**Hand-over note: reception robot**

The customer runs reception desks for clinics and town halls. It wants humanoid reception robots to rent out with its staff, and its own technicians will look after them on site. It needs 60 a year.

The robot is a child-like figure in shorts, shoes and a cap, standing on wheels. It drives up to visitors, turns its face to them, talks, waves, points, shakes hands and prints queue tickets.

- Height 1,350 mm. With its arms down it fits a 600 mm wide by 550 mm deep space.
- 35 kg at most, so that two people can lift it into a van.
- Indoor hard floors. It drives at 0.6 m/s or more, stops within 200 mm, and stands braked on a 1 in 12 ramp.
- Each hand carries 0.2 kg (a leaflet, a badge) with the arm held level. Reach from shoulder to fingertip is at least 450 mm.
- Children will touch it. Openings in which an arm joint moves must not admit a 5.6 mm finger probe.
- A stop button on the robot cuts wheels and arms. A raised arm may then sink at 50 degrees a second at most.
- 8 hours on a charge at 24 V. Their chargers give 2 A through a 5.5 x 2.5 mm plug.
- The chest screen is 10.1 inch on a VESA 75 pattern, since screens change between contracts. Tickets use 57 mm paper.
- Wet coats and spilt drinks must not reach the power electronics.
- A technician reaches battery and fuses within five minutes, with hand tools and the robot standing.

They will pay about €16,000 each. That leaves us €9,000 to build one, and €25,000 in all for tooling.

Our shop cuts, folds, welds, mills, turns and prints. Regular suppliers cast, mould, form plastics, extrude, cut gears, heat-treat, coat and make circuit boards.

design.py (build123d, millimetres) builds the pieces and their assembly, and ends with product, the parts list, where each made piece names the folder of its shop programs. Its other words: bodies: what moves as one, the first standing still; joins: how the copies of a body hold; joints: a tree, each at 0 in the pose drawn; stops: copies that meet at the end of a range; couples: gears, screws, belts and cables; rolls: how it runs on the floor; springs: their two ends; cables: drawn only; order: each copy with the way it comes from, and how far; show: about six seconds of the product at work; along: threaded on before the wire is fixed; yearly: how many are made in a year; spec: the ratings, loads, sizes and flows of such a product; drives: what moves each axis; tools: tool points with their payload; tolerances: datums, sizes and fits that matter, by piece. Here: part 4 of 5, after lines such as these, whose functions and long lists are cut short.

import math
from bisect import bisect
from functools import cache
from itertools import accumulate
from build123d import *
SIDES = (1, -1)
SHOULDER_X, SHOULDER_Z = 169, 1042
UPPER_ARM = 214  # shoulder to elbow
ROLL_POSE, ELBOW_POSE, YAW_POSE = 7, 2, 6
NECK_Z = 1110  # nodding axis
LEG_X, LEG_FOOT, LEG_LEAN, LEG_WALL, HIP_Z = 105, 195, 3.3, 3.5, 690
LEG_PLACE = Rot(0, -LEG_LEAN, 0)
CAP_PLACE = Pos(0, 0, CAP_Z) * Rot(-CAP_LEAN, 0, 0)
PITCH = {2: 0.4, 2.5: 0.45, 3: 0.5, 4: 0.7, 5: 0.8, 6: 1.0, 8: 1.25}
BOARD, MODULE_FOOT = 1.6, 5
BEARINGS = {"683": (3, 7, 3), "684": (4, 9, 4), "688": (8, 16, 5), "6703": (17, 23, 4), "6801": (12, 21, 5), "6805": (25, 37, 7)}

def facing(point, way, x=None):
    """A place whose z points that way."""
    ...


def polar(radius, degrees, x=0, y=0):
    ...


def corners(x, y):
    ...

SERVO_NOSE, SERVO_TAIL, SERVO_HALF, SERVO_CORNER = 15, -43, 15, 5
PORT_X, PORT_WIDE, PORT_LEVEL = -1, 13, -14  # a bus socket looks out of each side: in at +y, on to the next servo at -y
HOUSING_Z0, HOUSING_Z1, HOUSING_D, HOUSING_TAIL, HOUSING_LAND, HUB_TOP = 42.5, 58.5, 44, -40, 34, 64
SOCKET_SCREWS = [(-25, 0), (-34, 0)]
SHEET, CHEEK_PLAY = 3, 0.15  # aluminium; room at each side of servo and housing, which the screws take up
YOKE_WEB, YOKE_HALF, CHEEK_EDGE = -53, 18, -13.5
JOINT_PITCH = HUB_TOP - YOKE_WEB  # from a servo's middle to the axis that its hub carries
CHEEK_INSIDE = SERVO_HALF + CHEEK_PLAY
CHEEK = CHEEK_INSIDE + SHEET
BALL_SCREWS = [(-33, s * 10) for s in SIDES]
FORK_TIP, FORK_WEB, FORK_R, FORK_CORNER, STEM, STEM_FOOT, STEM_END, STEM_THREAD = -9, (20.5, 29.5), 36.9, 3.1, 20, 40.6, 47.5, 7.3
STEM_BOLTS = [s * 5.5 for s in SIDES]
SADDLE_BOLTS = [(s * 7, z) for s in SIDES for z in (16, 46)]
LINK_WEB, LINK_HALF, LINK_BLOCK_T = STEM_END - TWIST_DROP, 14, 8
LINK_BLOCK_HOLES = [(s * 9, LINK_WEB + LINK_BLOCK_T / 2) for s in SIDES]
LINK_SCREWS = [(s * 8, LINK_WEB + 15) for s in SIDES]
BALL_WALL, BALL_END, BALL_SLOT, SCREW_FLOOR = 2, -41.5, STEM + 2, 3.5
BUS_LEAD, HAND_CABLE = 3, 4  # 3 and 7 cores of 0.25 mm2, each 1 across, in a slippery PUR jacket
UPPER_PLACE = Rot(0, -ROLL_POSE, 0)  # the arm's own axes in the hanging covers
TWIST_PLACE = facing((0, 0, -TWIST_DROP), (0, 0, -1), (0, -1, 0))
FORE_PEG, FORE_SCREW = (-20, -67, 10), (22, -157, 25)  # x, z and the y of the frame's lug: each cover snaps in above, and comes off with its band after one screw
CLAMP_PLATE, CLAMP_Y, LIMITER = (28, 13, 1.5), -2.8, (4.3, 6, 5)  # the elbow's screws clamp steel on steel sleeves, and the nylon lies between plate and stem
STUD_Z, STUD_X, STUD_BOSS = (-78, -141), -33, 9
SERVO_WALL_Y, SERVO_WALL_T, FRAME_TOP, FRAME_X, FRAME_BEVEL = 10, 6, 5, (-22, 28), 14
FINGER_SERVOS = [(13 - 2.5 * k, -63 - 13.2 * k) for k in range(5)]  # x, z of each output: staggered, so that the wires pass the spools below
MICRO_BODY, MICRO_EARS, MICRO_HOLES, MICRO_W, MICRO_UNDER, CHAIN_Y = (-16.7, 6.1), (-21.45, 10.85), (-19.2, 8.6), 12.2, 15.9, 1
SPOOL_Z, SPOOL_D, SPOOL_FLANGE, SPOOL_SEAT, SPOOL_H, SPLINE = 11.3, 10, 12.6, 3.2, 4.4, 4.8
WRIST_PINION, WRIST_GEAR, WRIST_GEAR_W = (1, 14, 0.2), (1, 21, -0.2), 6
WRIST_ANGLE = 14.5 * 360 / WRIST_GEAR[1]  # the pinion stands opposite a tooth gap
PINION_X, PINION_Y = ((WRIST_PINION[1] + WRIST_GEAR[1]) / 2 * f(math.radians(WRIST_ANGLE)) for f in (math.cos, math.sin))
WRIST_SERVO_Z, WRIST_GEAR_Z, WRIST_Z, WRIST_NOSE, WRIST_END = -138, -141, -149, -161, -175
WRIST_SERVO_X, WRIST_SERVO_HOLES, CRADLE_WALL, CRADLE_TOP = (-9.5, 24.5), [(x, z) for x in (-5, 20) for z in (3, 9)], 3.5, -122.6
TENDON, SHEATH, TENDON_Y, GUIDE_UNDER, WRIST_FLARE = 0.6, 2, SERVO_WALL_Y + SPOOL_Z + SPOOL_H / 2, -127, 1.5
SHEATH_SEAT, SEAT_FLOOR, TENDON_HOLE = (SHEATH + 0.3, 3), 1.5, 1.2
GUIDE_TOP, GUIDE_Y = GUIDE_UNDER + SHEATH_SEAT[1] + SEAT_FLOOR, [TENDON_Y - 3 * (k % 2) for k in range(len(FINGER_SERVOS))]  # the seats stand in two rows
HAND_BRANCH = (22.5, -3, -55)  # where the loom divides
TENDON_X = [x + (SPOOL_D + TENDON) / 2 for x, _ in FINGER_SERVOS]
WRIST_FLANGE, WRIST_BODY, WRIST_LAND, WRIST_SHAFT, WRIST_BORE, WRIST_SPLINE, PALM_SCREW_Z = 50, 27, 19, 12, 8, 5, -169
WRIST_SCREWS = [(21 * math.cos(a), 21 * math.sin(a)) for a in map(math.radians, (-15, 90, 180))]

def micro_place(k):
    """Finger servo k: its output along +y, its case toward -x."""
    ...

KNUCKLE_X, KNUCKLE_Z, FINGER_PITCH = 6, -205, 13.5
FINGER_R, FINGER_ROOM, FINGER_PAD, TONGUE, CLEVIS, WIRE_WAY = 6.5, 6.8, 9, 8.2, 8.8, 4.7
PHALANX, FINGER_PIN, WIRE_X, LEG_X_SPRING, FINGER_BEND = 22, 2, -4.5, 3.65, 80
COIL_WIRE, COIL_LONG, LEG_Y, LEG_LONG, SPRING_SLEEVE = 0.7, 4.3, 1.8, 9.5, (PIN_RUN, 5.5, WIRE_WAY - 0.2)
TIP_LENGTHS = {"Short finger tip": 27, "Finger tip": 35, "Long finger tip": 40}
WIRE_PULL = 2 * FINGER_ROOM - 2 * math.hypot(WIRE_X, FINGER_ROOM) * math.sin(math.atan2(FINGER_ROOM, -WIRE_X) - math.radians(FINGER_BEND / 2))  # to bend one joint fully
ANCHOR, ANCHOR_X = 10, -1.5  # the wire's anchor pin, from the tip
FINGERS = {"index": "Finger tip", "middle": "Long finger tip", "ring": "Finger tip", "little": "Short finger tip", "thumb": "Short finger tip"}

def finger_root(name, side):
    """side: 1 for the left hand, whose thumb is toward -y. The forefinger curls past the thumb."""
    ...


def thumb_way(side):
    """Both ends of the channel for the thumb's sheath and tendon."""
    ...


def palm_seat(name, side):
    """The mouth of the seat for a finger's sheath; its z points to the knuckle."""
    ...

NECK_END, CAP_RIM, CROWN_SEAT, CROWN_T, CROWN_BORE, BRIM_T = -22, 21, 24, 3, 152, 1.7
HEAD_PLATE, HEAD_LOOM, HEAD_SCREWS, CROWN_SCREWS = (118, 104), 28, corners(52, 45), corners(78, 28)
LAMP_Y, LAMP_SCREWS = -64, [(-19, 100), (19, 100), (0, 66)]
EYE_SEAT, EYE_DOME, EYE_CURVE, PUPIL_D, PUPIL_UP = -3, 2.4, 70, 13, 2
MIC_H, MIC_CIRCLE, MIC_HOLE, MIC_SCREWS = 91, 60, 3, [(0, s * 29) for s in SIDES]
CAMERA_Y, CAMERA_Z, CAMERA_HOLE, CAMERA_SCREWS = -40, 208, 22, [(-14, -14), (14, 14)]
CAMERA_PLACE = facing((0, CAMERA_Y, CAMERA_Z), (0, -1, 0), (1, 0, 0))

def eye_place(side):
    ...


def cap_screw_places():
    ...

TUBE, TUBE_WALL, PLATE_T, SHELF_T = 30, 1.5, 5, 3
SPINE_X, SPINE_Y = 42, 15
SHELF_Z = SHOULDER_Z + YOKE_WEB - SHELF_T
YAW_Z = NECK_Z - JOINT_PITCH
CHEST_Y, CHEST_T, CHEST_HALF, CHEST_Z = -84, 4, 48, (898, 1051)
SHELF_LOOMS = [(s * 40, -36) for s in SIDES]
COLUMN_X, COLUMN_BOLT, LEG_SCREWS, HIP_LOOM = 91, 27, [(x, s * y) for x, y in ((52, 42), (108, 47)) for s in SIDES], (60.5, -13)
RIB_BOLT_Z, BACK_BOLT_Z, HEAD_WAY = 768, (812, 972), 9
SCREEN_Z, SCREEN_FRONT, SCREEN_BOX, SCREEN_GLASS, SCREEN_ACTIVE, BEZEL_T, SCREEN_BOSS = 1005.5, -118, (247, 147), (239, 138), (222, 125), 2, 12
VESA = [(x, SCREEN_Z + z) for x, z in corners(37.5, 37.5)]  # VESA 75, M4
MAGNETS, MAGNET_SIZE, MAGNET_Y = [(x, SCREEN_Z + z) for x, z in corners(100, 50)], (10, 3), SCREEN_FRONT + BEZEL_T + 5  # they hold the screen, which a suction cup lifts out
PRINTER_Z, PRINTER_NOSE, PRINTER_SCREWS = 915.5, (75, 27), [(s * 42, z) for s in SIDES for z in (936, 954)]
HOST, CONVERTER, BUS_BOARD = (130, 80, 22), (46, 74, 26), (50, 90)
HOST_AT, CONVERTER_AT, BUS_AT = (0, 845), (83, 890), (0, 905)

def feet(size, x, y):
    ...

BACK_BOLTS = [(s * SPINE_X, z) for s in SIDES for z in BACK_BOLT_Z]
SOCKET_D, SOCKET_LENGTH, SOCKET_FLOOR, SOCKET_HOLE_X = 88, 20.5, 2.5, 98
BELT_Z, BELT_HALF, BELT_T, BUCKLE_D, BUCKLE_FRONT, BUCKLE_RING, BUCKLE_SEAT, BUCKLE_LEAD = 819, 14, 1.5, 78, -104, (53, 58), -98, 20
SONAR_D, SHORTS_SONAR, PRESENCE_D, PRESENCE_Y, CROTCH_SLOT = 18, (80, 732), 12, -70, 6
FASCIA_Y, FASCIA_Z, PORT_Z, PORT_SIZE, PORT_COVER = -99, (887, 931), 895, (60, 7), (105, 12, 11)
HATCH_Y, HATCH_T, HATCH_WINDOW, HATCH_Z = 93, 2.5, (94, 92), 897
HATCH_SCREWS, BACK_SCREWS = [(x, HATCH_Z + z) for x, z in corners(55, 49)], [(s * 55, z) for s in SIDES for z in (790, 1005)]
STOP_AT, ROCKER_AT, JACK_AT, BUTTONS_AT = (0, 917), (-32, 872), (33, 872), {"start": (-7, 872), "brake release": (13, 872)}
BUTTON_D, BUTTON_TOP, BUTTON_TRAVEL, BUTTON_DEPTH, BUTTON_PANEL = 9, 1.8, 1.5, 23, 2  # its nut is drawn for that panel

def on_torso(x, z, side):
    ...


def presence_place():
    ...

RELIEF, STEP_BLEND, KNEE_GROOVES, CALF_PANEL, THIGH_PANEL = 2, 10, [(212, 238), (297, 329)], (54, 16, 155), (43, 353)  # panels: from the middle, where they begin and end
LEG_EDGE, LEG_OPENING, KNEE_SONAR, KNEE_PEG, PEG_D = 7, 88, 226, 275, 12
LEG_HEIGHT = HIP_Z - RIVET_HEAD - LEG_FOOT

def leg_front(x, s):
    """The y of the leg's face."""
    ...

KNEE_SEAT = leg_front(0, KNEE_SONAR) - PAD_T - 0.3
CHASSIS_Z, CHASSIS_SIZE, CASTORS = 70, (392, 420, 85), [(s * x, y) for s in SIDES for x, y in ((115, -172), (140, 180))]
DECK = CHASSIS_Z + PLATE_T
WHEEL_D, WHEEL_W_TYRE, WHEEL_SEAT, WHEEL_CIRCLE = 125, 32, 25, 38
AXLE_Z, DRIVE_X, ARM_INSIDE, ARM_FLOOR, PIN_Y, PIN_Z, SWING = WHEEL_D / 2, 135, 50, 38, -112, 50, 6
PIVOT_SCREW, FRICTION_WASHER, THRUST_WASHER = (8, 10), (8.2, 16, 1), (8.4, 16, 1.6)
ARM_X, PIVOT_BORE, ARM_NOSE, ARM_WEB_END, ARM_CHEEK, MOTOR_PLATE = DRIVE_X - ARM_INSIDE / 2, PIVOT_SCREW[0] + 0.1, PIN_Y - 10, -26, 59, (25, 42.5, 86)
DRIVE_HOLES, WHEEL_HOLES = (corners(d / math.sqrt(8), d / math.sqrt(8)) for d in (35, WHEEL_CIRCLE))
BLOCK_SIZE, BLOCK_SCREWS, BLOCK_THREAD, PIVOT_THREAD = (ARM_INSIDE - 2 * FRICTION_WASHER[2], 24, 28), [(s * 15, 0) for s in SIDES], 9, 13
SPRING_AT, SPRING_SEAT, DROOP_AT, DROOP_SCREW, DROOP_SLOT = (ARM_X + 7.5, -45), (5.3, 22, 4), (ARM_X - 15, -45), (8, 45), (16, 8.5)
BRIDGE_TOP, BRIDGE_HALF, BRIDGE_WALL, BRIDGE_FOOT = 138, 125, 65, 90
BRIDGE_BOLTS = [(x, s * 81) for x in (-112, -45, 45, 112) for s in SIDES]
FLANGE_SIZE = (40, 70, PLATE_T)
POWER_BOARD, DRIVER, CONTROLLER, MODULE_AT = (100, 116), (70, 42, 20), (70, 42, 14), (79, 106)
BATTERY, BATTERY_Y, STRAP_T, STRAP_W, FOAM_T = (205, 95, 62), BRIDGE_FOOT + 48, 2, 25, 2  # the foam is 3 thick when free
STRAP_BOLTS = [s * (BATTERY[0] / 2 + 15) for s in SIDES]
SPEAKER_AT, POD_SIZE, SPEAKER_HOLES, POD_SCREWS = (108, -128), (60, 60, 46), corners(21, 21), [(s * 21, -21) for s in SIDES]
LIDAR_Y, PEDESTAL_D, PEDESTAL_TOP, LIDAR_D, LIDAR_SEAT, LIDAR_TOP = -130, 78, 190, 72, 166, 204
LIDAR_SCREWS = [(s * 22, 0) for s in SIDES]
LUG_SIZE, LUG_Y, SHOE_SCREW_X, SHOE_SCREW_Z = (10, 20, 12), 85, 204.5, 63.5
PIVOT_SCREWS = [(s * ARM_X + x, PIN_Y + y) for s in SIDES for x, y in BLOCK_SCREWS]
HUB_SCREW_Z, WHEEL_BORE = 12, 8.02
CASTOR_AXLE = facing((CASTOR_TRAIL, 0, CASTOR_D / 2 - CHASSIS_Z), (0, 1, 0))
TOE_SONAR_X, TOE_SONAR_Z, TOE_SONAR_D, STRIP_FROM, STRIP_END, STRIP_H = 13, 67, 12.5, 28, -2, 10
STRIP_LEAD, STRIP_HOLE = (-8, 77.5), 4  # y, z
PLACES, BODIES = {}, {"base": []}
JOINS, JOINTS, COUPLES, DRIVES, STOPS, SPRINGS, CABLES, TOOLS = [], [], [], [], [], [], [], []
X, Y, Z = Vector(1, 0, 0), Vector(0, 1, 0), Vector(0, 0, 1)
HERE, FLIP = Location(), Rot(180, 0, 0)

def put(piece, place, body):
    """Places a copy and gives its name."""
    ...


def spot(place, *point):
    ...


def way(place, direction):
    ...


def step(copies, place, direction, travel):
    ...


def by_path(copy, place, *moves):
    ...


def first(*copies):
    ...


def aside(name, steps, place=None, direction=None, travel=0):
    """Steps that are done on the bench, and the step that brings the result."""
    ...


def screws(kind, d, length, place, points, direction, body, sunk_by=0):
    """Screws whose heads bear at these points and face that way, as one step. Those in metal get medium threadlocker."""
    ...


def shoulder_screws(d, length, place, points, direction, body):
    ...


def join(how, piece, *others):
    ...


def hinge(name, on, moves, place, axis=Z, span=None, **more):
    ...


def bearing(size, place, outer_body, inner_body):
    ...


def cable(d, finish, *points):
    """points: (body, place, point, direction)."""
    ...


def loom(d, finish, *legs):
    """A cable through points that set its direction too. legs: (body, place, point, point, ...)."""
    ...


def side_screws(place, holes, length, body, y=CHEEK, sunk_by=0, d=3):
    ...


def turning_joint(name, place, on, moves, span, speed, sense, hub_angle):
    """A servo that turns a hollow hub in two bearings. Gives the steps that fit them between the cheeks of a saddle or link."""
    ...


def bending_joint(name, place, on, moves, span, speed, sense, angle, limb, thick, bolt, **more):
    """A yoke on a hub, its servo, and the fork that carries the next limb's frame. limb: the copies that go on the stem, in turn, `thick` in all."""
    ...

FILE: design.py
def hand(name, side, wrist, forearm):
    """Palm and fingers. Gives the steps that build them, and those that fit the five servos."""
    body = f"{name} hand"
    palm = put("Left palm" if side > 0 else "Right palm", wrist, body)
    knuckle_pins = [put("Knuckle pin", wrist * facing((KNUCKLE_X, s * 0.5, KNUCKLE_Z), Y * s), body) for s in SIDES]
    join("press", palm, *knuckle_pins)
    steps, drives = [first(palm)], []
    for k, (finger, tip) in enumerate(FINGERS.items()):
        count = 2 if finger == "thumb" else 3
        places = [wrist * finger_root(finger, side) * Pos(0, 0, -PHALANX * j) for j in range(count)]
        bodies = [body, f"{name} {finger}", *(f"{name} {finger} {j + 2}" for j in range(count - 1))]
        pieces = [palm, *(put("Phalanx" if j < count - 1 else tip, places[j], bodies[j + 1]) for j in range(count))]
        anchor = put("Finger pin", places[-1] * facing((ANCHOR_X, -6, ANCHOR - TIP_LENGTHS[tip]), Y), bodies[-1])
        join("press", pieces[-1], anchor)
        bench, roots = [first(pieces[-1]), step(anchor, places[-1], Y, 14)], []
        for j, place in reversed(list(enumerate(places))):
            on, moves = bodies[j], bodies[j + 1]
            hinge(moves, on, moves, place, Y, (0, FINGER_BEND))
            STOPS.append({"joint": moves, "at": 0, "between": [pieces[j + 1], pieces[j]]})
            spring = [put("Finger spring", place, on), put("Spring sleeve", place * facing((0, -SPRING_SLEEVE[2] / 2, 0), Y), on)]
            SPRINGS.append({"copy": spring[0], "from": [on, spot(place, LEG_X_SPRING, LEG_Y, LEG_LONG)], "to": [moves, spot(place, LEG_X_SPRING, -LEG_Y, -LEG_LONG)]})
            pin = put("Finger pin", place * facing((0, -6, 0), Y), on) if j or finger == "thumb" else None
            if pin:
                join("press", pieces[j], pin)
            if j:
                # One tendon bends all joints of a finger: nearly alike in free air, each as far as it can round a thing that is held
                COUPLES.append({"follows": moves, "drive": bodies[1], "ratio": 1, "cable": True})
                bench += [step(spring, place, Z, 12), step(pieces[j], place, Z, 20), step(pin, place, Y, 14)]
            else:
                bench.append(step(spring, place, Z, 12))
                roots = [step(pin, place, Y * -side, 14)] if pin else []
        steps += aside(bodies[1], bench, places[0], -Z, 20) + roots
        at, winch = wrist * micro_place(k), f"{name} {finger} spool"
        case, output, spool = put("Finger servo", at, forearm), *(put(piece, at * Pos(0, 0, SPOOL_Z), winch) for piece in ("Finger servo output", "Spool"))
        hinge(winch, forearm, winch, at * Pos(0, 0, SPOOL_Z))
        COUPLES.append({"follows": winch, "drive": bodies[1], "ratio": round(-count * math.degrees(WIRE_PULL / ((SPOOL_D + TENDON) / 2)) / FINGER_BEND, 2), "cable": True})
        DRIVES.append({"joint": bodies[1], "by": [case, output], "rated": 0.07, "peak": 0.2, "speed": 80})
        drives += [*aside(winch, [first(case, output), step(spool, at, Z, 5), screws("Cap", 2, 5, at, [(0, 0, SPOOL_Z + SPOOL_H)], Z, winch)], at, Z, 18), screws("Tapping", 2.2, 8, at, [(x, 0, 2.5) for x in MICRO_HOLES], Z, forearm)]
        x, z = FINGER_SERVOS[k]
        u, v = polar(2.2, 72 * (k - 4) + 190)
        mouth, deep = palm_seat(finger, side), SHEATH_SEAT[1]
        inward, (gx, gy), (mx, my, mz) = way(mouth, Z), (TENDON_X[k], GUIDE_Y[k]), mouth.position
        bend = (tuple(thumb_way(side)[0] + Vector(inward) * 6), inward) if finger == "thumb" else (((u + mx) / 2, (v + my) / 2, (WRIST_END + mz) / 2), (mx - u, my - v, -6))
        sheath = [(forearm, wrist, (gx, gy, GUIDE_UNDER + deep), -Z), (forearm, wrist, (gx, gy, GUIDE_UNDER), -Z),
                  (forearm, wrist, ((gx + u) / 2, (gy + v) / 2, (GUIDE_UNDER + WRIST_GEAR_Z) / 2 - 1), (u - gx, v - gy, -4)), (forearm, wrist, (u, v, WRIST_GEAR_Z - 3), -Z),
                  (body, wrist, (u, v, WRIST_END + 1), -Z), (body, wrist, *bend), *((body, wrist, spot(mouth, 0, 0, z), inward) for z in (0, deep))]
        cable(SHEATH, "stainless steel", *sheath)
        cable(TENDON, "grey plastic", (winch, wrist, (gx, TENDON_Y, z), -Z), *sheath, (body, wrist, spot(mouth, 0, 0, deep + SEAT_FLOOR), inward),
              *((bodies[j + end], places[j], (WIRE_X, 0, FINGER_ROOM * (1 - 2 * end)), -Z) for j in range(count) for end in (0, 1)), (bodies[-1], places[-1], (-2.8, 0, ANCHOR - TIP_LENGTHS[tip]), -Z))
        # Each tail of the hand's cable has its own fuse and feeds two servos: forefinger and middle, ring and little, thumb and wrist.
        if k % 2:
            last_x, last_z = FINGER_SERVOS[k - 1]
            for y, finish in zip((CHAIN_Y - 1.2, CHAIN_Y, CHAIN_Y + 1.2), ("black plastic", "red plastic", "white plastic")):
                cable(1.2, finish, (forearm, wrist, (last_x + MICRO_BODY[1], y, last_z - 2), X), (forearm, wrist, (last_x + MICRO_BODY[1] + 4.6, y, (last_z + z) / 2), -Z),
                      (forearm, wrist, (x + MICRO_BODY[1], y, z + 2), -X))
        else:
            drop = [(25.5, -3 - 0.6 * k, z + 14)] if k else []
            loom(2.4, "black rubber", (forearm, wrist, HAND_BRANCH, *drop, (x + MICRO_BODY[1] + 5, -3, z + 4), (x + MICRO_BODY[1], -3, z + 2)))
    return steps + [step(pin, wrist, Y * s, 29) for pin, s in zip(knuckle_pins, SIDES)], drives


def forearm(name, side, place):
    """Gives what goes on the elbow's fork, and the steps that follow."""
    body, wrist = f"{name} forearm", f"{name} hand"
    frame = put("Forearm frame", place, body)
    hinge(f"{name} wrist", body, wrist, place * Pos(0, 0, WRIST_Z), Z * -side, (-25, 135))
    hand_steps, finger_drives = hand(name, side, place, body)
    at, pinion_body = place * Pos(PINION_X, PINION_Y, WRIST_SERVO_Z), f"{name} wrist pinion"
    under = place * Pos(PINION_X, PINION_Y, WRIST_GEAR_Z - WRIST_GEAR_W) * Rot(0, 0, WRIST_ANGLE + 180)
    case, output, pinion = put("Wrist servo", at, body), put("Wrist servo output", under, pinion_body), put("Wrist pinion", under, pinion_body)
    housing, shaft = put("Wrist housing", place * Pos(0, 0, WRIST_Z), body), put("Wrist shaft", place * Pos(0, 0, WRIST_GEAR_Z), wrist)
    upper, lower = (bearing("6801", place * Pos(0, 0, z), body, wrist) for z in (WRIST_Z - BEARINGS["6801"][2], WRIST_NOSE))
    join("press", housing, upper[0], lower[0])
    join("press", shaft, upper[1], lower[1])
    hinge(pinion_body, body, pinion_body, at, Z * -side)
    COUPLES.append({"follows": pinion_body, "drive": f"{name} wrist", "ratio": -WRIST_GEAR[1] / WRIST_PINION[1], "between": [pinion, shaft]})
    DRIVES.append({"joint": f"{name} wrist", "by": [case, output], "rated": 0.5, "peak": 1.4, "speed": 90})
    TOOLS.append({"on": BODIES[wrist][0], "at": spot(place, -12, 0, KNUCKLE_Z), "payload_kg": 0.2})
    inserts = [put("Insert", place * facing((STUD_X, 0, z), -X), body) for z in STUD_Z]
    join("press", frame, *inserts)
    steps = [step(inserts, place, -X, 8), *aside(pinion_body, [first(case, output), step(pinion, at, -Z, 8), screws("Button", 3, 6, under, [(0, 0, 0)], -Z, pinion_body)], place, -Y, 35),
             screws("Cap", 2, 8, at, [(x, 10 + CRADLE_WALL, z) for x, z in WRIST_SERVO_HOLES], Y, body), *finger_drives,
             # The shaft is pressed into the upper bearing over a tube; the lower one follows under a flat ring on both its rings, with gear and flange on a stepped anvil.
             *aside(f"{name} wrist", [first(housing), step(upper, place, Z, 7), step(shaft, place, Z, 28), step(lower, place, -Z, 21)], place, -Z, 25),
             screws("Tapping", 2.9, 9.5, place, [(x, y, WRIST_Z - 3) for x, y in WRIST_SCREWS], -Z, body), *aside(wrist, hand_steps, place, -Z, 22),
             *(screws("Cap", 2, 6, place, [(s * 10, 0, PALM_SCREW_Z)], X * s, wrist, 10) for s in SIDES)]
    covers = []
    for letter, s in (("A", -1), ("B", 1)):
        covers.append(put(f"Forearm cover {letter}", place, body))
        band = put(f"Forearm band {letter}", place, body)
        join("glue", covers[-1], band)
        join("snap", covers[-1], frame)
        x, z, y = FORE_SCREW
        steps += [step(covers[-1], place, Y * s, 45), screws("Tapping", 2.2, 6.5, place, [(x, s * (y + 1.5), z)], Y * s, body), step(band, place, Y * s, 45)]
    trim = put("Wrist trim", place, body)
    join("glue", trim, covers[0])  # to one half only, so that the halves can be parted
    x, z = FINGER_SERVOS[-1]
    loom(2.4, "black rubber", (body, place, (x + MICRO_BODY[1], -3, z - 2), (17, -3, z - 2.5), (25, -8, z - 2.5), (24.5, PINION_Y + 1, z - 2), (PINION_X + WRIST_SERVO_X[1], PINION_Y, z - 2)))
    root = [frame, [put("Limiter sleeve", place * Pos(x, 0, -STEM_END - FRAME_TOP), body) for x in STEM_BOLTS], put("Clamp plate", place * Pos(0, 0, -STEM_END - FRAME_TOP - CLAMP_PLATE[2]), body)]
    return root, steps + [step(trim, place, X, 10), step([put("Tray stud", place * facing((STUD_X, 0, z), -X), body) for z in STUD_Z], place, -X, 10)]


def ball_cover(piece, place, body, *moves):
    """moves: what frees its neck before a half is lifted off."""
    steps = []
    for letter, s in (("A", 1), ("B", -1)):
        steps += [by_path(put(f"{piece} {letter}", place, body), place, *moves, Z * s * 45), *side_screws(place, [p for p in BALL_SCREWS if p[1] * s > 0], 6, body, CHEEK + SCREW_FLOOR, 17, 2.5)]
    return steps


BUS_IN = [(PORT_X - 1, 23, PORT_LEVEL), (PORT_X, SERVO_HALF - 2, PORT_LEVEL)]
BUS_OUT = [(PORT_X, 2 - SERVO_HALF, PORT_LEVEL), (PORT_X + 1, -23, PORT_LEVEL), (11, -24, -2), (22, -17, 10)]


def up_yoke(side, z):
    """A loom's way from a hub, through the yoke's slot and along its cheek."""
    return [(x, side * y, z) for x, y in ((-57, 4.6), (-49, 7.5), (-43, 19), (-30, 23.5), (-15, 25))]


def arm(name, side):
    """Gives the steps for the shoulder drive, which the torso covers, and for the arm itself."""
    hanging = Rot(0, 0, 90 - 90 * side) * Pos(SHOULDER_X, 0, SHOULDER_Z)
    upper = hanging * UPPER_PLACE
    pitch, roll, twist = hanging * facing((-JOINT_PITCH, 0, 0), X, Z), hanging * facing((0, 0, 0), -Y, X), upper * TWIST_PLACE
    elbow, fore = upper * facing((0, 0, -UPPER_ARM), -Y, -Z), upper * Pos(0, 0, -UPPER_ARM) * Rot(0, ELBOW_POSE, 0)
    shoulder, upper_arm, elbow_ball, fore_body = (f"{name} {part}" for part in ("shoulder", "upper arm", "elbow ball", "forearm"))
    drive = aside(f"{name} shoulder drive", [first(put("Saddle", pitch, "base")), *turning_joint(f"{name} shoulder pitch", pitch, "base", shoulder, (-30, 150), 60, -side, 90 * side),
                                            step(put("Shoulder socket", pitch, "base"), pitch, Z, 25), screws("Cap", 3, 8, pitch, [(x, y, HOUSING_Z1 + SOCKET_FLOOR) for x, y in SOCKET_SCREWS], Z, "base")],
                  pitch, X, 20) + [screws("Cap", 3, 6, pitch, [(YOKE_WEB - SHELF_T, y, z) for y, z in SADDLE_BOLTS], -X, "base")]
    # The arm hangs beside the shorts, and rises sideways from there.
    steps = bending_joint(f"{name} shoulder roll", roll, shoulder, upper_arm, (0, 80), 60, 1, ROLL_POSE - 90, [put("Link block", twist, upper_arm)], LINK_BLOCK_T, ("Cap", 14))
    steps += [step(put("Link plate", twist * facing((0, y, 0), -Y, X), upper_arm), twist, Y * s, 10) for y, s in ((CHEEK, 1), (-CHEEK_INSIDE, -1))] + side_screws(twist, LINK_BLOCK_HOLES, 8, upper_arm)
    steps += turning_joint(f"{name} arm twist", twist, upper_arm, elbow_ball, (-5, 115), 90, -side, 0)
    root, fore_steps = forearm(name, side, fore)
    steps += bending_joint(f"{name} elbow", elbow, elbow_ball, fore_body, (-ELBOW_POSE, 100 - ELBOW_POSE), 90, -1, -ELBOW_POSE, root, FRAME_TOP + CLAMP_PLATE[2], ("Button", 12), after={f"{name} arm twist": 90})
    steps += ball_cover("Shoulder ball", roll, shoulder, X * 3.8) + ball_cover("Elbow ball", elbow, elbow_ball) + fore_steps
    for letter, s in (("A", -1), ("B", 1)):
        cover, band, cuff = (put(f"{piece} {letter}", hanging, upper_arm) for piece in ("Upper arm cover", "Shoulder band", "Cuff"))
        join("glue", cover, band, cuff)
        steps += [step(cover, hanging, Y * s, 55), *side_screws(twist, [p for p in LINK_SCREWS if p[0] * s < 0], 6, upper_arm, CHEEK + SCREW_FLOOR, 22, 2.5), step([band, cuff], hanging, Y * s, 55)]
    # One lead feeds pitch and roll, a second twist and elbow. The hand's cable goes in last: its three tails differ in length, so that their plugs pass the hubs one at a time.
    # Both long ones lie in a bow inside the upper arm, which pays out what roll and elbow ask.
    black, hub = "black rubber", pitch * Rot(0, 0, 90 * side)
    x, z = BUS_PLUGS["left" if side > 0 else "right"]
    plug = lambda dx: [(dx - x, y, BUS_AT[1] + z) for y in (MODULE_FOOT + BOARD, 26)]
    feed = [(24, 38, 940), (64, 42, 950), (82, 14, 955), (78, -12, 958), (42, -30, 975), (37, -35, 991)] if side > 0 else [(-24, 38, 940), (-66, 46, 955), (-72, 44, 990), (-56, 38, 1018)]
    beside = lambda by: [tuple(Vector(p) + Vector(by, 0, by)) for p in feed]
    into_hub = lambda body, place, y: (body, place, (18, y, 36), (7, y, 37.5), (1, y, 48))
    loom(BUS_LEAD, black, ("base", HERE, *plug(-5), *beside(-3.2)), ("base", pitch, (-14, 31, -13), *BUS_IN))
    loom(BUS_LEAD, black, ("base", pitch, *BUS_OUT, (29, 6 * side - 3.2, 26)), into_hub(shoulder, hub, -3.2), (shoulder, roll, *up_yoke(1, 0), *BUS_IN))
    loom(BUS_LEAD, black, ("base", HERE, *plug(0), *beside(0)), ("base", pitch, (-12, 33, -7), (7, 27, -3), (22, 19, 8), (29, 6 * side + 0.4, 26)), into_hub(shoulder, hub, 0.4),
         (shoulder, roll, *up_yoke(-1, -2)[:-1]), (upper_arm, twist, (0, 18.5, -70), (0, 19, -61), (0, 25, -52), (-14, 27, -42), (-22, 27, -30), (-14, 28, -19), *BUS_IN))
    loom(BUS_LEAD, black, (upper_arm, twist, *BUS_OUT, (28, -8 * side - 2, 26)), into_hub(elbow_ball, twist, -2), (elbow_ball, elbow, *up_yoke(1, -2), *BUS_IN))
    loom(HAND_CABLE, black, ("base", HERE, *plug(5), *beside(3.7)), ("base", pitch, (-12, 33, -2), (5, 27, 2), (19, 20, 12), (29, 6 * side + 4.8, 26)), into_hub(shoulder, hub, 4.8),
         (shoulder, roll, *up_yoke(-1, 2)), (upper_arm, twist, (0, 14.5, -70), (0, 14.5, -60), (2, 21, -51), (18, 24, -42), (31, 16, -28), (30, 14, -10), (22, 20, 6), (28, -8 * side + 3, 26)),
         into_hub(elbow_ball, twist, 3), (elbow_ball, elbow, *up_yoke(1, 2), (6, 26, 1)), (fore_body, fore, (15, 0, -28), (14.5, 0, -38), (20.5, -2.5, -48), HAND_BRANCH))
    return drive, steps


def upright(y, side=-1):
    """A place whose x and y are the robot's x and z, and whose z looks to the front (-1); or turned to the back (1)."""
    return facing((0, y, 0), Y * side, X * -side)


def mount(piece, size, place, own=False):
    """A bought module, or one of the maker's boards on spacers, with its four screws."""
    holes = feet(size, 0, 0)
    steps = [step([put("Board spacer", place * Pos(x, y), "base") for x, y in holes], place, Z, 8)] if own else []
    return steps + [step(put(piece, place * Pos(0, 0, MODULE_FOOT * own), "base"), place, Z, 8), screws("Cap", 3, 10, place, [(x, y, MODULE_FOOT + BOARD) for x, y in holes], Z, "base")]


def grommet(piece, place, sheet, body="base"):
    join("snap", sheet, copy := put(piece, place, body))
    return step(copy, place, Z, 10)


def drive_unit(name, side):
    axle, swing, wheel = facing((side * DRIVE_X, 0, AXLE_Z), X * side, Z), f"{name} suspension", f"{name} wheel"
    arm_copy, motor, shaft = put(f"{name.title()} swing arm", HERE, swing), put("Drive motor", axle, swing), put("Drive shaft", axle, wheel)
    at, seat = Pos(side * ARM_X, PIN_Y, PIN_Z), Pos(side * SPRING_AT[0], SPRING_AT[1], 0)
    hinge(swing, "base", swing, at, X, (-SWING, SWING))  # the wheel droops only into a dip of the floor
    hinge(wheel, swing, wheel, axle, Z * side)
    DRIVES.append({"joint": wheel, "by": [motor, shaft], "rated": 2.7, "peak": 8, "speed": 640, "brake": True})
    tyre, spring = put("Wheel", axle, wheel), put("Wheel spring", seat * Pos(0, 0, ARM_FLOOR), "base")
    WHEELS.append([wheel, tyre])
    SPRINGS.append({"copy": spring, "from": [swing, spot(seat, 0, 0, ARM_FLOOR)], "to": ["base", spot(seat, 0, 0, CHASSIS_Z)]})
    high, (bore, long), outward = SPRING_SEAT[2], PIVOT_SCREW, at * facing((side * BLOCK_SIZE[0] / 2, 0, 0), X * side)
    pivot = put("Pivot block", Pos(side * ARM_X, PIN_Y, CHASSIS_Z), "base")
    levels = accumulate((0, FRICTION_WASHER[2] + SHELF_T, FRICTION_WASHER[2], THRUST_WASHER[2]))
    lining, *damper = (put(piece, outward * Pos(0, 0, z), "base") for piece, z in zip(("Friction washer", "Friction washer", "Thrust washer", "Disc springs"), levels))
    join("glue", pivot, lining)
    unit = [first(arm_copy), step([motor, shaft], axle, -Z, 25), screws("Button", 4, 8, axle, [(x, y, SHELF_T) for x, y in DRIVE_HOLES], Z, swing),
            step(put("Spring seat", seat * Pos(0, 0, ARM_FLOOR), swing), HERE, Z, 50), screws("Cap", 5, 8, seat, [(0, 0, ARM_FLOOR + high)], Z, swing),
            *aside(f"{name} pivot", [first(pivot), step(lining, outward, Z, 5)], HERE, Z, 30), shoulder_screws(bore, long, outward, [(0, 0, -BLOCK_SIZE[0] - long)], -Z, "base"),
            *(step(ring, outward, Z, 8) for ring in damper), shoulder_screws(bore, long, outward, [(0, 0, long)], Z, "base"), step(put("Wheel hub", axle, wheel), axle, Z, 20),
            step(put("Set screw", axle * facing((11, 0, HUB_SCREW_Z), X), wheel), axle, X, 10), step(tyre, axle, Z, 20),
            screws("Cap", 4, 12, axle, [(x, y, WHEEL_SEAT + 6) for x, y in WHEEL_HOLES], Z, wheel)]
    droop = shoulder_screws(*DROOP_SCREW, HERE, [(side * DROOP_AT[0], DROOP_AT[1], ARM_FLOOR + DROOP_SCREW[1])], Z, swing)
    STOPS.extend({"joint": swing, "at": s * SWING, "between": [copy, "Chassis-1"]} for s, copy in zip(SIDES, (arm_copy, *droop["put"])))
    loom(4, "black rubber", (swing, HERE, (side * 12, 0, AXLE_Z + 19), (side * 12, -6, 96)), ("base", HERE, (side * 4, -40, 106), (side * 3, -58, 106), (side * 3, -69, 106), (30, -78, 106 + side * 12), (54, -76, 106 + side * 16.5)))
    x = POWER_PLUGS[f"{name} brake"][0]
    loom(3, "grey plastic", ("base", HERE, *power_plug(f"{name} brake"), (x, -79, 139), (x, -80, 120), (side * 2.5, -70, 110.5), (side * 2.5, -58, 110.5), (side * 8, -40, 110)),
         (swing, HERE, (side * 24, -6, 98), (side * 24, 0, AXLE_Z + 20.5)))
    return [step(put("Spring seat", seat * Pos(0, 0, CHASSIS_Z - high), "base"), HERE, -Z, 10), screws("Cap", 5, 8, seat, [(0, 0, CHASSIS_Z - high)], -Z, "base"), step(spring, HERE, -Z, 15),
            *aside(f"{name} drive", unit, HERE, -Z, 70), screws("Sunk", 5, 12, HERE, [(x, y, DECK) for x, y in PIVOT_SCREWS if x * side > 0], Z, "base"), droop]


def castor(name, x, y):
    place = Pos(x, y, CHASSIS_Z) * Rot(0, 0, 90)
    parts = [put("Castor head", place, "base"), put("Castor fork", place, f"{name} swivel"), put("Castor wheel", place * CASTOR_AXLE, name)]
    hinge(f"{name} swivel", "base", f"{name} swivel", place)
    hinge(name, f"{name} swivel", name, place * CASTOR_AXLE, -Z)
    WHEELS.append([name, parts[2]])
    return [step(parts, place, -Z, 17), step(put("Castor nut", Pos(x, y, DECK), "base"), HERE, Z, 13)]

def base():
    chassis = put("Chassis", Pos(0, 0, CHASSIS_Z), "base")
    lugs = [put("Shoe lug", Pos(x, y, CHASSIS_Z), "base") for x, y in corners((CHASSIS_SIZE[0] - LUG_SIZE[0]) / 2, LUG_Y)]
    join("weld", chassis, *lugs)
    steps = [first(chassis), step(lugs, HERE, -Z, 10)]
    for x, y in CASTORS:
        steps += castor(f"{'left' if x > 0 else 'right'} {'front' if y < 0 else 'rear'} castor", x, y)
    steps += drive_unit("left", 1) + drive_unit("right", -1)
    bridge = [first(put("Bridge", HERE, "base")), grommet("Grommet", upright(-BRIDGE_WALL) * Pos(0, MODULE_AT[1]), "Bridge-1")]
    for s in SIDES:
        foot, tube, top = (put(piece, Pos(s * COLUMN_X, 0, z), "base") for piece, z in (("Column flange", BRIDGE_TOP), ("Column", BRIDGE_TOP + FLANGE_SIZE[2]), ("Column flange", HIP_Z - FLANGE_SIZE[2])))
        join("weld", tube, foot, top)
        bridge += aside(tube, [first(foot), step(tube, HERE, Z, 10), step(top, HERE, Z, 10)], HERE, Z, 10)
    bridge.append(screws("Cap", 5, 8, HERE, [(x, y, BRIDGE_TOP - SHELF_T) for x, y in corners(COLUMN_X, COLUMN_BOLT)], -Z, "base"))
    steps += aside("bridge", bridge, HERE, Z, 70) + [screws("Cap", 5, 8, HERE, [(x, y, DECK + SHELF_T) for x, y in BRIDGE_BOLTS], Z, "base")]
    steps += mount("Power board", POWER_BOARD, Pos(0, 0, BRIDGE_TOP), True)
    for piece, s in (("Motor driver", 1), ("Chassis controller", -1)):
        steps += mount(piece, DRIVER, upright(-BRIDGE_WALL) * Pos(s * MODULE_AT[0], MODULE_AT[1]))
    battery, strap, pad = (put(piece, Pos(0, BATTERY_Y, DECK + z), "base") for piece, z in (("Battery", 0), ("Battery strap", 0), ("Battery pad", BATTERY[2])))
    join("glue", strap, pad)
    steps += [step(battery, HERE, Z, 70), *aside("strap", [first(strap), step(pad, HERE, -Z, 70)], HERE, Z, 70)]
    steps.append(screws("Cap", 5, 8, HERE, [(x, BATTERY_Y, DECK + STRAP_T) for x in STRAP_BOLTS], Z, "base"))
    for s in SIDES:
        at = Pos(s * SPEAKER_AT[0], SPEAKER_AT[1], DECK)
        steps += [step(put("Speaker pod", at, "base"), at, Z, 50), screws("Tapping", 3.5, 13, at, [(x, y, -PLATE_T) for x, y in POD_SCREWS], -Z, "base"),
                  step(put("Speaker", at * Pos(0, 0, POD_SIZE[2]), "base"), at, Z, 35), screws("Tapping", 2.9, 9.5, at, [(x, y, POD_SIZE[2] + 1) for x, y in SPEAKER_HOLES], Z, "base")]
    return steps


def shoes():
    steps = []
    for name, end in (("Heel", 1), ("Toe", -1)):
        cover, sole, *rails = (put(piece, HERE, "base") for piece in (f"{name} cover", f"{name} sole", f"Left {name.lower()} rail", f"Right {name.lower()} rail"))
        join("glue", cover, *rails)
        join("glue", sole, *rails)
        bench = [first(cover), step(rails, HERE, -Z, 25), step(sole, HERE, -Z, 15)]
        if end > 0:
            join("glue", cover, gutter := put("Gutter", HERE, "base"))
            bench.append(step(gutter, HERE, -Z, 15))
        else:
            strips = [put(f"{side} light strip", HERE, "base") for side in ("Left", "Right")]
            sonar = put("Toe sonar", upright(-210) * Pos(0, TOE_SONAR_Z), "base")
            join("glue", sole, *strips, sonar)
            bench += [step(sonar, HERE, Y, 14), *(step(strip, HERE, (s * 0.6, -0.8, 0), 30) for strip, s in zip(strips, SIDES))]
            at, seat = Pos(0, LIDAR_Y, DECK), Pos(0, LIDAR_Y, LIDAR_SEAT)
            pedestal, lidar, lid = put("Pedestal", at, "base"), put("Lidar", seat, "base"), put("Lidar cap", Pos(0, LIDAR_Y, LIDAR_TOP), "base")
            join("glue", lidar, lid)
            join("glue", cover, pedestal)
            bench += aside("lidar", [first(pedestal), step(lidar, at, Z, 28), screws("Cap", 3, 8, seat, [(x, y, -3) for x, y in LIDAR_SCREWS], -Z, "base"), step(lid, HERE, Z, 10)], at, Z, 130)
        steps += aside(f"{name.lower()}s", bench, HERE, Y * end, 220) + [screws("Button", 4, 16, HERE, [(s * SHOE_SCREW_X, end * LUG_Y, SHOE_SCREW_Z)], X * s, "base", 4) for s in SIDES]
    return steps


def leg(name, side):
    place = Rot(0, 0, 90 - 90 * side) * Pos(LEG_X, 0, LEG_FOOT)
    lean = place * LEG_PLACE * Rot(0, 0, 90 - 90 * side)
    shell, pad = put("Leg", place, "base"), put("Knee pad", lean, "base")
    front = put("Knee sonar", lean * facing((0, KNEE_SEAT, KNEE_SONAR), -Y), "base")
    rear = put("Rear sonar", lean * facing((0, -leg_front(0, KNEE_SONAR) - RELIEF + 0.8, KNEE_SONAR), Y), "base")
    nuts = [put("Rivet nut", Pos(side * x, y, LEG_FOOT + LEG_HEIGHT), "base") for x, y in LEG_SCREWS]
    join("snap", shell, pad, front, rear)
    join("crimp", shell, *nuts)
    for s in SIDES:
        loom(2, "black rubber", ("base", lean, (0, s * 51.5 - 2.5, KNEE_SONAR), (0, s * 42, KNEE_SONAR - 4)), ("base", HERE, (side * 74, s * 28, 370), (side * 66, s * 20, 200), (side * 62, s * 18, 166),
                                                                                                 (side * 60, -54, 160), (side * 48 - 8, -68, 156), (-62, -72, 146), (-66 + side * 5 + s * 2, -76, 126)))
    return aside(f"{name} leg", [first(shell), step(nuts, HERE, Z, 16), step(pad, lean, -Y, 35), step(front, lean, -Y, 20), step(rear, lean, Y, 20)], HERE, Z, 500)


def frame():
    hip, shelf, chest = put("Hip plate", Pos(0, 0, HIP_Z), "base"), put("Shelf", HERE, "base"), put("Chest plate", upright(CHEST_Y + CHEST_T), "base")
    tubes = [put("Spine tube", Pos(s * SPINE_X, SPINE_Y, HIP_Z + PLATE_T), "base") for s in SIDES]
    join("weld", hip, *tubes)
    join("weld", shelf, *tubes, chest)
    steps = aside("torso frame", [first(hip), step(tubes, HERE, Z, 10), step(shelf, HERE, Z, 10), step(chest, HERE, -Y, 10),
                                  *(grommet("Hip grommet", Pos(s * HIP_LOOM[0], HIP_LOOM[1], HIP_Z + PLATE_T), hip) for s in SIDES),
                                  *(grommet("Grommet", Pos(x, y, SHELF_Z + SHELF_T), shelf) for x, y in SHELF_LOOMS)], HERE, Z, 10)
    steps += [screws("Cap", 5, 10, HERE, [(x, y, HIP_Z + PLATE_T) for x, y in corners(COLUMN_X, COLUMN_BOLT)], Z, "base"),
              screws("Cap", 5, 20, HERE, [(s * x, y, HIP_Z + PLATE_T) for s in SIDES for x, y in LEG_SCREWS], Z, "base")]
    return steps


def equipment():
    rack = [first(put("Rack plate", upright(0), "base")), *mount("Host computer", HOST, upright(-SHEET) * Pos(*HOST_AT)), *mount("Bus board", BUS_BOARD, upright(0, 1) * Pos(*BUS_AT), True)]
    for piece, s in (("Converter 12 V", 1), ("Converter 6 V", -1)):
        rack += mount(piece, CONVERTER, upright(0, 1) * Pos(s * CONVERTER_AT[0], CONVERTER_AT[1]))
    return [{"group": "rack", "steps": rack}, by_path("@rack", HERE, Y * -30, X * 220), step(put("Back frame", HERE, "base"), HERE, Y, 20),
            screws("Cap", 3, 40, HERE, [(x, SPINE_Y + TUBE / 2 + 6, z) for x, z in BACK_BOLTS], Y, "base", 50),
            by_path(put("Printer", upright(CHEST_Y + CHEST_T), "base"), HERE, Y * 21, X * 160), screws("Button", 3, 8, HERE, [(x, CHEST_Y, z) for x, z in PRINTER_SCREWS], -Y, "base")]


HEAD = Pos(0, 0, NECK_Z) * Rot(0, 0, YAW_POSE)
YAW, NOD = facing((0, 0, YAW_Z), Z, -Y), HEAD * facing((0, 0, 0), X, Z)


def neck():
    steps = aside("neck drive", [first(put("Saddle", YAW, "base")), *turning_joint("neck yaw", YAW, "base", "neck", (-45 - YAW_POSE, 45 - YAW_POSE), 60, 1, 90 + YAW_POSE)], HERE, Z, 90)
    return steps + [screws("Cap", 3, 6, YAW, [(YOKE_WEB - SHELF_T, y, z) for y, z in SADDLE_BOLTS], -X, "base")]


def head():
    plate = put("Head plate", HEAD * Pos(0, 0, STEM_END), "head")
    steps = bending_joint("neck pitch", NOD, "neck", "head", (-15, 15), 45, 1, 0, [plate], SHEET, ("Cap", 8))
    steps.append(grommet("Grommet", HEAD * Pos(0, HEAD_LOOM, STEM_END + SHEET), plate, "head"))
    face, skull, mouth, *ears = (put(piece, HEAD, "head") for piece in ("Face", "Skull", "Mouth lens", "Left ear", "Right ear"))
    join("glue", face, mouth)
    join("glue", skull, *ears)
    bench = [first(face), step(mouth, HEAD, -Y, 12)]
    for s in SIDES:
        at = HEAD * eye_place(s)
        lens, pupil = put("Eye lens", at, "head"), put("Pupil", at * Pos(0, PUPIL_UP, 0), "head")
        join("glue", lens, face, pupil)
        bench += [step(lens, at, Z, 8), step(pupil, at, Z, 5)]
    bench += [step(put("Face board", HEAD * upright(LAMP_Y), "head"), HEAD, Y, 70), screws("Tapping", 2.9, 9.5, HEAD, [(x, LAMP_Y, z) for x, z in LAMP_SCREWS], Y, "head")]
    steps += aside("face", bench, HEAD, -Y, 70) + aside("skull", [first(skull), *(step(ear, HEAD, X * s, 20) for ear, s in zip(ears, SIDES))], HEAD, Y, 70)
    steps.append(screws("Tapping", 2.9, 9.5, HEAD, [(x, y, STEM_END + SHEET) for x, y in HEAD_SCREWS], Z, "head"))
    top, lens = HEAD * CAP_PLACE, HEAD * CAMERA_PLACE
    crown, cap, brim, bezel = (put(piece, top, "head") for piece in ("Crown frame", "Cap", "Brim", "Camera bezel"))
    join("glue", cap, brim, bezel)
    steps += aside("crown", [first(crown), step(put("Camera", lens, "head"), lens, Z, 10), screws("Tapping", 2.2, 6.5, lens, [(x, y, BOARD) for x, y in CAMERA_SCREWS], Z, "head"),
                             step(put("Microphone ring", top * Pos(0, 0, MIC_H), "head"), top, Z, 10), screws("Tapping", 2.2, 6.5, top, [(x, y, MIC_H + BOARD) for x, y in MIC_SCREWS], Z, "head")], top, Z, 10)
    steps.append(screws("Tapping", 2.9, 9.5, top, [(x, y, CROWN_SEAT + CROWN_T) for x, y in CROWN_SCREWS], Z, "head"))
    return steps + aside("cap", [first(cap), step(brim, top, Z, 40), step(bezel, HEAD, -Y, 10)], top, Z, 100) + [screws("Tapping", 2.9, 9.5, top * p, [(0, 0, 0)], Z, "head") for p in cap_screw_places()]


def covers():
    front, back, rib, front_belt, back_belt, buckle, fascia, housing = (put(piece, HERE, "base") for piece in (
        "Torso front", "Torso back", "Front rib", "Front belt", "Back belt", "Buckle", "Fascia", "Screen housing"))
    seat, glass = upright(BUCKLE_SEAT) * Pos(0, BELT_Z), upright(SCREEN_FRONT + BEZEL_T) * Pos(0, SCREEN_Z)
    ring, display, bezel, screen = put("Buckle ring", seat, "base"), put("Belt display", seat, "base"), put("Screen bezel", glass, "base"), put("Touch screen", glass, "base")
    ports, presence = put("Port strip", upright(FASCIA_Y) * Pos(0, PORT_Z), "base"), put("Presence sensor", presence_place(), "base")
    inserts = [put("Insert", facing((s * SPINE_X, 0, RIB_BOLT_Z), Y), "base") for s in SIDES]
    spots = [on_torso(s * SHORTS_SONAR[0], SHORTS_SONAR[1], -1) for s in SIDES]
    sonars = [put("Hip sonar", p, "base") for p in spots]
    join("glue", front, rib, front_belt, buckle, fascia, presence)
    join("glue", back, back_belt)
    join("glue", buckle, ring, display)
    magnets = [put("Screen magnet", facing((x, MAGNET_Y, z), Y), "base") for x, z in MAGNETS]
    join("glue", bezel, screen)
    join("glue", housing, *magnets)
    join("magnet", screen, *magnets)
    join("glue", fascia, ports)
    join("snap", front, *sonars)
    join("press", rib, *inserts)
    bench = [first(front), step(rib, HERE, Y, 100), step(inserts, HERE, Y, 8), step(front_belt, HERE, -Y, 100), *(step(piece, HERE, -Y, 16) for piece in (buckle, display, ring, fascia, ports)),
             step(presence, presence_place(), Z, 15), *(step(sonar, p, Z, 20) for sonar, p in zip(sonars, spots))]
    steps = aside("torso front", bench, HERE, -Y, 110) + [
        screws("Cap", 4, 8, HERE, [(s * SPINE_X, SPINE_Y - TUBE / 2 + TUBE_WALL, RIB_BOLT_Z) for s in SIDES], Y, "base", TUBE), step(housing, HERE, -Y, 30), step(magnets, HERE, -Y, 12),
        screws("Cap", 4, 8, HERE, [(x, CHEST_Y - 4, z) for x, z in VESA], -Y, "base", 30), *aside("screen", [first(bezel), step(screen, HERE, Y, 5)], HERE, -Y, 15),
        step(put("Port cover", HERE, "base"), HERE, -Y, 12), screws("Tapping", 2.2, 6.5, HERE, [(s * 44, FASCIA_Y - 4, PORT_Z - PORT_COVER[1] / 2) for s in SIDES], -Z, "base"),
        *aside("torso back", [first(back), step(back_belt, HERE, Y, 100)], HERE, Y, 110), *(screws("Tapping", 2.9, 9.5, on_torso(x, z, 1), [(0, 0, 0.05)], Z, "base") for x, z in BACK_SCREWS)]
    stop, rocker, jack = (facing((x, HATCH_Y, z), Y, X) for x, z in (STOP_AT, ROCKER_AT, JACK_AT))
    hatch, switch, button = put("Hatch", HERE, "base"), put("Rocker switch", rocker, "base"), [put("Stop body", stop, "base"), put("Stop head", stop, "stop button")]
    join("snap", hatch, switch)
    JOINTS.append({"name": "stop button", "type": "slide", "on": "base", "moves": "stop button", "at": spot(stop, 0, 0, 20), "axis": [0, -1, 0], "range": [0, 5], "holds_by": button})
    bench = [first(hatch), step(button, HERE, Y, 50), step(put("Stop nut", stop * Pos(0, 0, -HATCH_T - 6), "base"), HERE, -Y, 48), step(switch, HERE, Y, 28),
             step(put("Charge socket", jack, "base"), HERE, Y, 20), step(put("Charge socket nut", jack * Pos(0, 0, -HATCH_T - 4), "base"), HERE, -Y, 18)]
    for name, (x, z) in BUTTONS_AT.items():
        at, body = facing((x, HATCH_Y, z), Y, X), f"{name} button"
        parts = [put("Button body", at, "base"), put("Button", at, body)]
        JOINTS.append({"name": body, "type": "slide", "on": "base", "moves": body, "at": spot(at, 0, 0, 0), "axis": [0, -1, 0], "range": [0, BUTTON_TRAVEL], "holds_by": parts})
        bench += [step(parts, HERE, Y, 25), step(put("Button nut", at * Pos(0, 0, BUTTON_PANEL - HATCH_T), "base"), HERE, -Y, 23)]
    return steps + aside("hatch", bench, HERE, Y, 55) + [screws("Tapping", 2.9, 19, HERE, [(x, HATCH_Y, z) for x, z in HATCH_SCREWS], Y, "base")]


WHEELS = []


# Plugs of the maker's boards, in each board's x and y. Those of the power board lie flat under the gutter, and look that many degrees from +x.
POWER_PLUGS = {"battery": (0, 45, 90), "drives": (30, -47.5, -90), "servos": (39.5, -21, 0), "host": (-35.5, 3, 180), "screen": (12, -43.5, -90), "controller": (-36, -43.5, -90),
               "hatch": (-35.5, 26, 180), "signals": (-21, -51.8, -90), "right brake": (-6.5, -49, -90), "left brake": (2.5, -49, -90)}
PLUG_LEVEL = BRIDGE_TOP + MODULE_FOOT + BOARD + 4
BUS_PLUGS = {"24 V": (-16, -15), "converter": (17, -21), "6 V": (0, 38), "host": (0, -39), "left": (-12, 15), "right": (12, 15), "neck": (1, -19)}
FACE_PLUG = (0, 80)


def power_plug(name):
    """A lead's way from its socket on the power board, out to the end of its plug."""
    x, y, angle = POWER_PLUGS[name]
    return [(*polar(out, angle, x, y), PLUG_LEVEL) for out in (0, 21)]


def wire(d, finish, *points):
    loom(d, finish, ("base", HERE, *points))


def twin(d, apart, *points):
    """A red and a black lead, side by side."""
    for s, finish in zip(SIDES, ("red plastic", "black plastic")):
        wire(d, finish, *(tuple(Vector(point) + apart * s * d / 2) for point in points))


def wiring():
    """The looms of base, torso and head."""
    black, red, grey = "black rubber", "red plastic", "grey plastic"
    power = {name: power_plug(name) for name in POWER_PLUGS}
    bus = {name: [(-x, y, BUS_AT[1] + z) for y in (MODULE_FOOT + BOARD, 26)] for name, (x, z) in BUS_PLUGS.items()}
    up_leg = lambda s, dx, dy: [(s * 61 + dx, -14 + dy, 184), *((s * HIP_LOOM[0] + dx, HIP_LOOM[1] + dy, z) for z in (215, 670, 712))]
    host = lambda x, s: [(x, -15, HOST_AT[1] + s * z) for z in (39, 50)]
    for x, finish in ((3.6, red), (-3.6, black)):  # the battery's plug is pulled off toward the heels
        wire(3.5, finish, (x, 90.2, 120), (x, 83, 126), (x, 80, 140), *((x, y, z) for _, y, z in power["battery"][::-1]))
    wire(5, red, *power["drives"], (46, -80, 149), (78, -78, 148), (90, -76, 138), (90, -76, 126))
    wire(3, red, *power["controller"], (-48, -76, 150), (-76, -77, 149), (-86, -76, 138), (-86, -76, 126))
    wire(4, grey, *power["signals"], (-32, -83, 146), (-50, -80, 140), (-56, -76, 134), (-56, -76, 126))
    wire(3, grey, (-54, -76, 89.5), (-30, -76, 87), (30, -72, 85), (54, -73, 87))
    # The leads to the toes lie in loops on the deck, and reach their plugs with the toes drawn right off: the lidar's is 380 long, the sonar's 440.
    wire(3, grey, (-54, -76, 122.5), (-34, -79, 120), (-40, -92, 104), (-66, -130, 100), (-70, -178, 98), (-58, -188, 99), (-47, -176, 101), (-47, -130, 104), (-40, -100, 106), (-12, -82, 106),
         (0, -94, 104), (0, -122, 116), (0, LIDAR_Y, 150), (0, LIDAR_Y, LIDAR_SEAT))
    wire(2, grey, (-58, -80.6, 89.5), (-50, -88, 89), (0, -87, 88), (56, -90, 87), (71, -106, 80), (72, -120, 78), (72, -168, 78), (71, -180, 78), (65.5, -185, 78), (59, -178, 78), (59, -112, 78), (52.5, -105, 78), (46, -112, 78),
         (44, -174, 78), (14, -190, 80), (0, -202, 73), (0, -208.4, TOE_SONAR_Z))
    for s in SIDES:
        run = [(-70, -80.6, 89.5), (-66, -85, 84), (0, -86, 82), (120, -92, 82)] if s > 0 else [(-100, -80.6, 89.5), (-120, -90, 84)]
        loop = [(s * x, y, 84) for x, y in ((148, -96), (156, -136), (165, -146), (174, -136), (180, -90))]
        twin(1.5, Z, *run, *loop, (s * 189, -62, 84), (s * 190, -24, 83), (s * 198, *STRIP_LEAD), (s * 204, *STRIP_LEAD), (s * 210, *STRIP_LEAD))
        twin(1.5, X, (s * SPEAKER_AT[0], SPEAKER_AT[1] + 20, DECK + 20), (s * SPEAKER_AT[0], -104, DECK + 10), (s * SPEAKER_AT[0], -93, DECK + 11), (s * 112, -84, 110), (s * 104, -64, 148),
             *up_leg(s, 0, -4.6), (s * 55, -18, 770), *host(s * 46, -1)[::-1])
        sonar = on_torso(s * SHORTS_SONAR[0], SHORTS_SONAR[1], -1)
        loom(2, black, ("base", sonar, (0, 0, -17), (0, 0, -28)), ("base", HERE, *up_leg(s, s * 4, -2.5)[::-1], (s * 62, -54, 163), (s * 50 - 10, -70, 158), (-70, -72, 146), (-77 + s * 2, -76, 126)))
    wire(6, red, *power["servos"], (70, -19, 158), (66, -14, 173), *up_leg(1, -1.8, 2.2), (62, 8, 750), (58, 42, 790), (54, 44, 819), (36, 46, 845), (20, 40, 878), *bus["24 V"][::-1])
    wire(4, red, *bus["converter"], (-12, 38, 872), (20, 36, 846), (62, 36, 832), (80, 16, 838), (83, 11, 854))
    wire(3, red, *power["screen"], (24, -74, 154), (56, -66, 157), (64, -36, 168), *up_leg(1, 3.4, 2.6), (70, 4, 742), (66, 38, 754), (20, 48, 764), (-64, 44, 768), (-82, 14, 825), (-83, 11, 854))
    wire(6, black, *power["hatch"], (-68, 20, 157), (-66, 2, 171), *up_leg(-1, 2, 2.2), (-70, 10, 750), (-58, 44, 778), (-18, 50, 796), (-10, 50, 830), (-6, 50, 860))
    terminals = [((STOP_AT[0], STOP_AT[1] + s * 4), 47) for s in SIDES] + [(ROCKER_AT, 26), (JACK_AT, 18.5)] + [(at, BUTTON_DEPTH) for at in BUTTONS_AT.values()]
    for (x, z), deep in terminals:
        for dx, finish in ((2, red), (-2, black)):
            wire(1.8, finish, (-6 + dx / 2, 50, 860), ((x - 6) / 2 + dx, HATCH_Y - deep - 12, (z + 864) / 2 + 2), (x + dx, HATCH_Y - deep - 7, z), (x + dx, HATCH_Y - deep, z))
    wire(3, red, *power["host"], (-64, 0, 157), (-65, -8, 172), *up_leg(-1, -3, 3), (-61, -11, 728), (-30, -16, 750), (-30, -15, 775), *host(-30, -1)[::-1])
    wire(3, grey, (-96, -76, 126), (-94, -72, 146), *up_leg(-1, 3.8, -2), (-22, -18, 742), (-18, -15, 775), *host(-18, -1)[::-1])
    wire(5, red, (76, 11, 926), (74, 16, 940), (66, 38, 930), (34, 44, 936), (8, 38, 943), *bus["6 V"][::-1])
    wire(3, red, (-80, 11, 926), (-82, 12, 944), (-82, -8, 952), (-66, -30, 944), (-56, -48, 932), (-46, -50, 930))  # 12 V to the printer
    wire(3, red, (-88, 11, 926), (-88, 12, 948), (-86, -10, 958), (-48, -28, 976), (-45, -36, 994), (-18, -60, 1019), (0, -82, SCREEN_Z + 14.5), (0, SCREEN_FRONT + 11, SCREEN_Z + 14.5))  # and to the screen
    wire(3, grey, *host(10, -1), (10, -8, 780), (4, 8, 779), (0, 22, 810), *bus["host"][::-1])
    wire(3, grey, *host(4, 1), (4, -20, 899), (4, -26, 910))  # printer
    wire(3, grey, *host(-10, 1), (-10, -36, 893), (-10, -70, 890), (-10, -87, PORT_Z))
    wire(2, grey, *host(-2, -1), (-2, -36, 798), (0, -74, 832), (0, -88, BELT_Z + BUCKLE_LEAD), (0, BUCKLE_SEAT, BELT_Z + BUCKLE_LEAD))
    wire(5, black, *host(-44, 1), (-54, -18, 950), (-45, -33, 976), (-42, -38, 994), (-16, -60, 1014), (0, -82, SCREEN_Z + 10), (0, SCREEN_FRONT + 11, SCREEN_Z + 10))
    loom(2, grey, ("base", HERE, *host(44, 1), (54, -18, 950), (46, -35, 976), (43, -40, 994), (20, -52, 1040)), ("base", presence_place(), (0, 0, -24), (0, 0, -12)))
    through = lambda x: ("neck", YAW * Rot(0, 0, 90 + YAW_POSE), (x, -18, 36), (x, -7, 37.5), (x, -1, 48))
    loom(3, black, ("base", HERE, *bus["neck"], (8, 34, 906), (20, 32, 935), (22, 14, 962)), ("base", YAW, *BUS_IN))
    loom(3, black, ("base", YAW, *BUS_OUT[:2], (7, -21, -12.5), (12, -18, -6), (20, -14, 8), (27, -5, 26)), through(-2), ("neck", NOD, *up_yoke(1, 0), *BUS_IN))
    loom(2.5, black, ("neck", NOD, *BUS_OUT[:2], (11, -26, -14)), ("head", HEAD, (-5, HEAD_LOOM, 40), (-5, HEAD_LOOM - 1, 58), (-6, -10, 70), (0, -48, FACE_PLUG[1] - 2), (0, LAMP_Y, FACE_PLUG[1])))
    # The head's USB lead ends in a plug of 7 x 3.5, which passes the hub.
    loom(3.5, grey, ("base", HERE, *host(-34, 1), (-50, -14, 950), (-39, -30, 976), (-36, -35, 994), (0, -32, 1016)), through(1.7), ("neck", NOD, (-57, -4.2, 0), (-49, -7.5, 0), (-43, -19, 0), (-28, -23, 0), (0, -25, 0)),
         ("head", HEAD, (0, HEAD_LOOM, 40), (0, HEAD_LOOM, 70), (0, 22, 170)), ("head", HEAD * CAP_PLACE, (0, 18, MIC_H - 14), (0, 22, MIC_H)))
    loom(3, grey, ("head", HEAD * CAP_PLACE, (0, -22, MIC_H), (0, -19, MIC_H - 11)), ("head", HEAD, (0, -24, CAMERA_Z - 2), (0, CAMERA_Y, CAMERA_Z)))


ORDER = base() + leg("left", 1) + leg("right", -1) + frame() + neck()
ARMS = [arm("left", 1), arm("right", -1)]
ORDER += ARMS[0][0] + ARMS[1][0] + equipment() + head() + ARMS[0][1] + ARMS[1][1] + covers() + shoes()
wiring()

# ---------------------------------------------------------------- what each piece is
def made(material, finish, folder=None, **more):
    return {"material": material, "finish": finish, **({"folder": folder} if folder else {}), **more}


def bought(name, finish, grams, material=None, **more):
    return {"bought": name, "finish": finish, "grams": grams, **({"material": material} if material else {}), **more}


def female(d, start, end):
    return {"male": False, "d": d, "pitch": PITCH[d], "from": list(start), "to": list(end)}


def thread(male, d, pitch, z0, z1):
    return {"male": male, "d": d, "pitch": pitch, "from": [0, 0, z0], "to": [0, 0, z1]}


ALU, HARD_ALU, SHEET_ALU = "aluminium 6061-T6", "aluminium 7075-T6", "aluminium 5052-H32"
STEEL, GEAR_STEEL, CASE_STEEL = "mild steel S235", "alloy steel 42CrMo4", "case-hardening steel 16MnCr5"
WHITE, GREY, BLACK, COPPER, FRAME_PAINT = "#f0f0f0 paint", "#8d9695 paint", "#151515 paint", "#b9805a paint", "dark grey paint"
SERVO_MOTOR = "coreless DC motor 22 x 25, 24 V, 13000 rpm, 4.3 ohm, 17.6 mN m per A, 10 mN m continuous"
FINGER_SERVO, WRIST_SERVO = "micro bus servo 23 x 12, metal gears, 6 V, 0.23 N m at 1 A, 360 deg", "mini bus servo 34 x 20 x 26, 6 V, 1 N m at 1.8 A, 360 deg"
DRIVE_MOTOR = "planetary gear motor 42 mm with encoder, 24 V, 110 rpm, 2.7 N m rated, 8 N m at 8 A; spring-applied brake 24 V 3 W, 1.5 N m at the output"
CASTOR, SONAR = "stem castor, polyurethane wheel 50 x 18, 70 high, stem M8, 40 kg", "ultrasonic sensor, push-in, 18 mm hole, 1.5 m, 5 V 10 mA"
STOP_BUTTON, JACK = "latching mushroom stop switch, hole 22, two opening contacts, 24 V 3 A", "charging jack for a 5.5 x 2.5 plug, M12 x 1, 30 V 5 A"
PUSH_BUTTON = "panel push button 12 mm, momentary, flush, 2 A"
PIECES = {
    **{f"Servo {name}": made(ALU, "black anodised aluminium") for name in ("case", "middle", "cover", "back")},
    **{name: made(GEAR_STEEL, "steel") for name in ("First wheel", "Second wheel", "Servo pinion", "Servo wheel")}, "First pinion": made("phosphor bronze", "bronze"),
    **{name: made(CASE_STEEL, "steel") for name in ("Third pinion", "Splined wheel", "Last pinion", "Output shaft")},
    "Motor pinion": made("brass C360", "brass"), "Magnet cup": made("brass C360", "brass"), "Servo board": made("FR4", "green"),
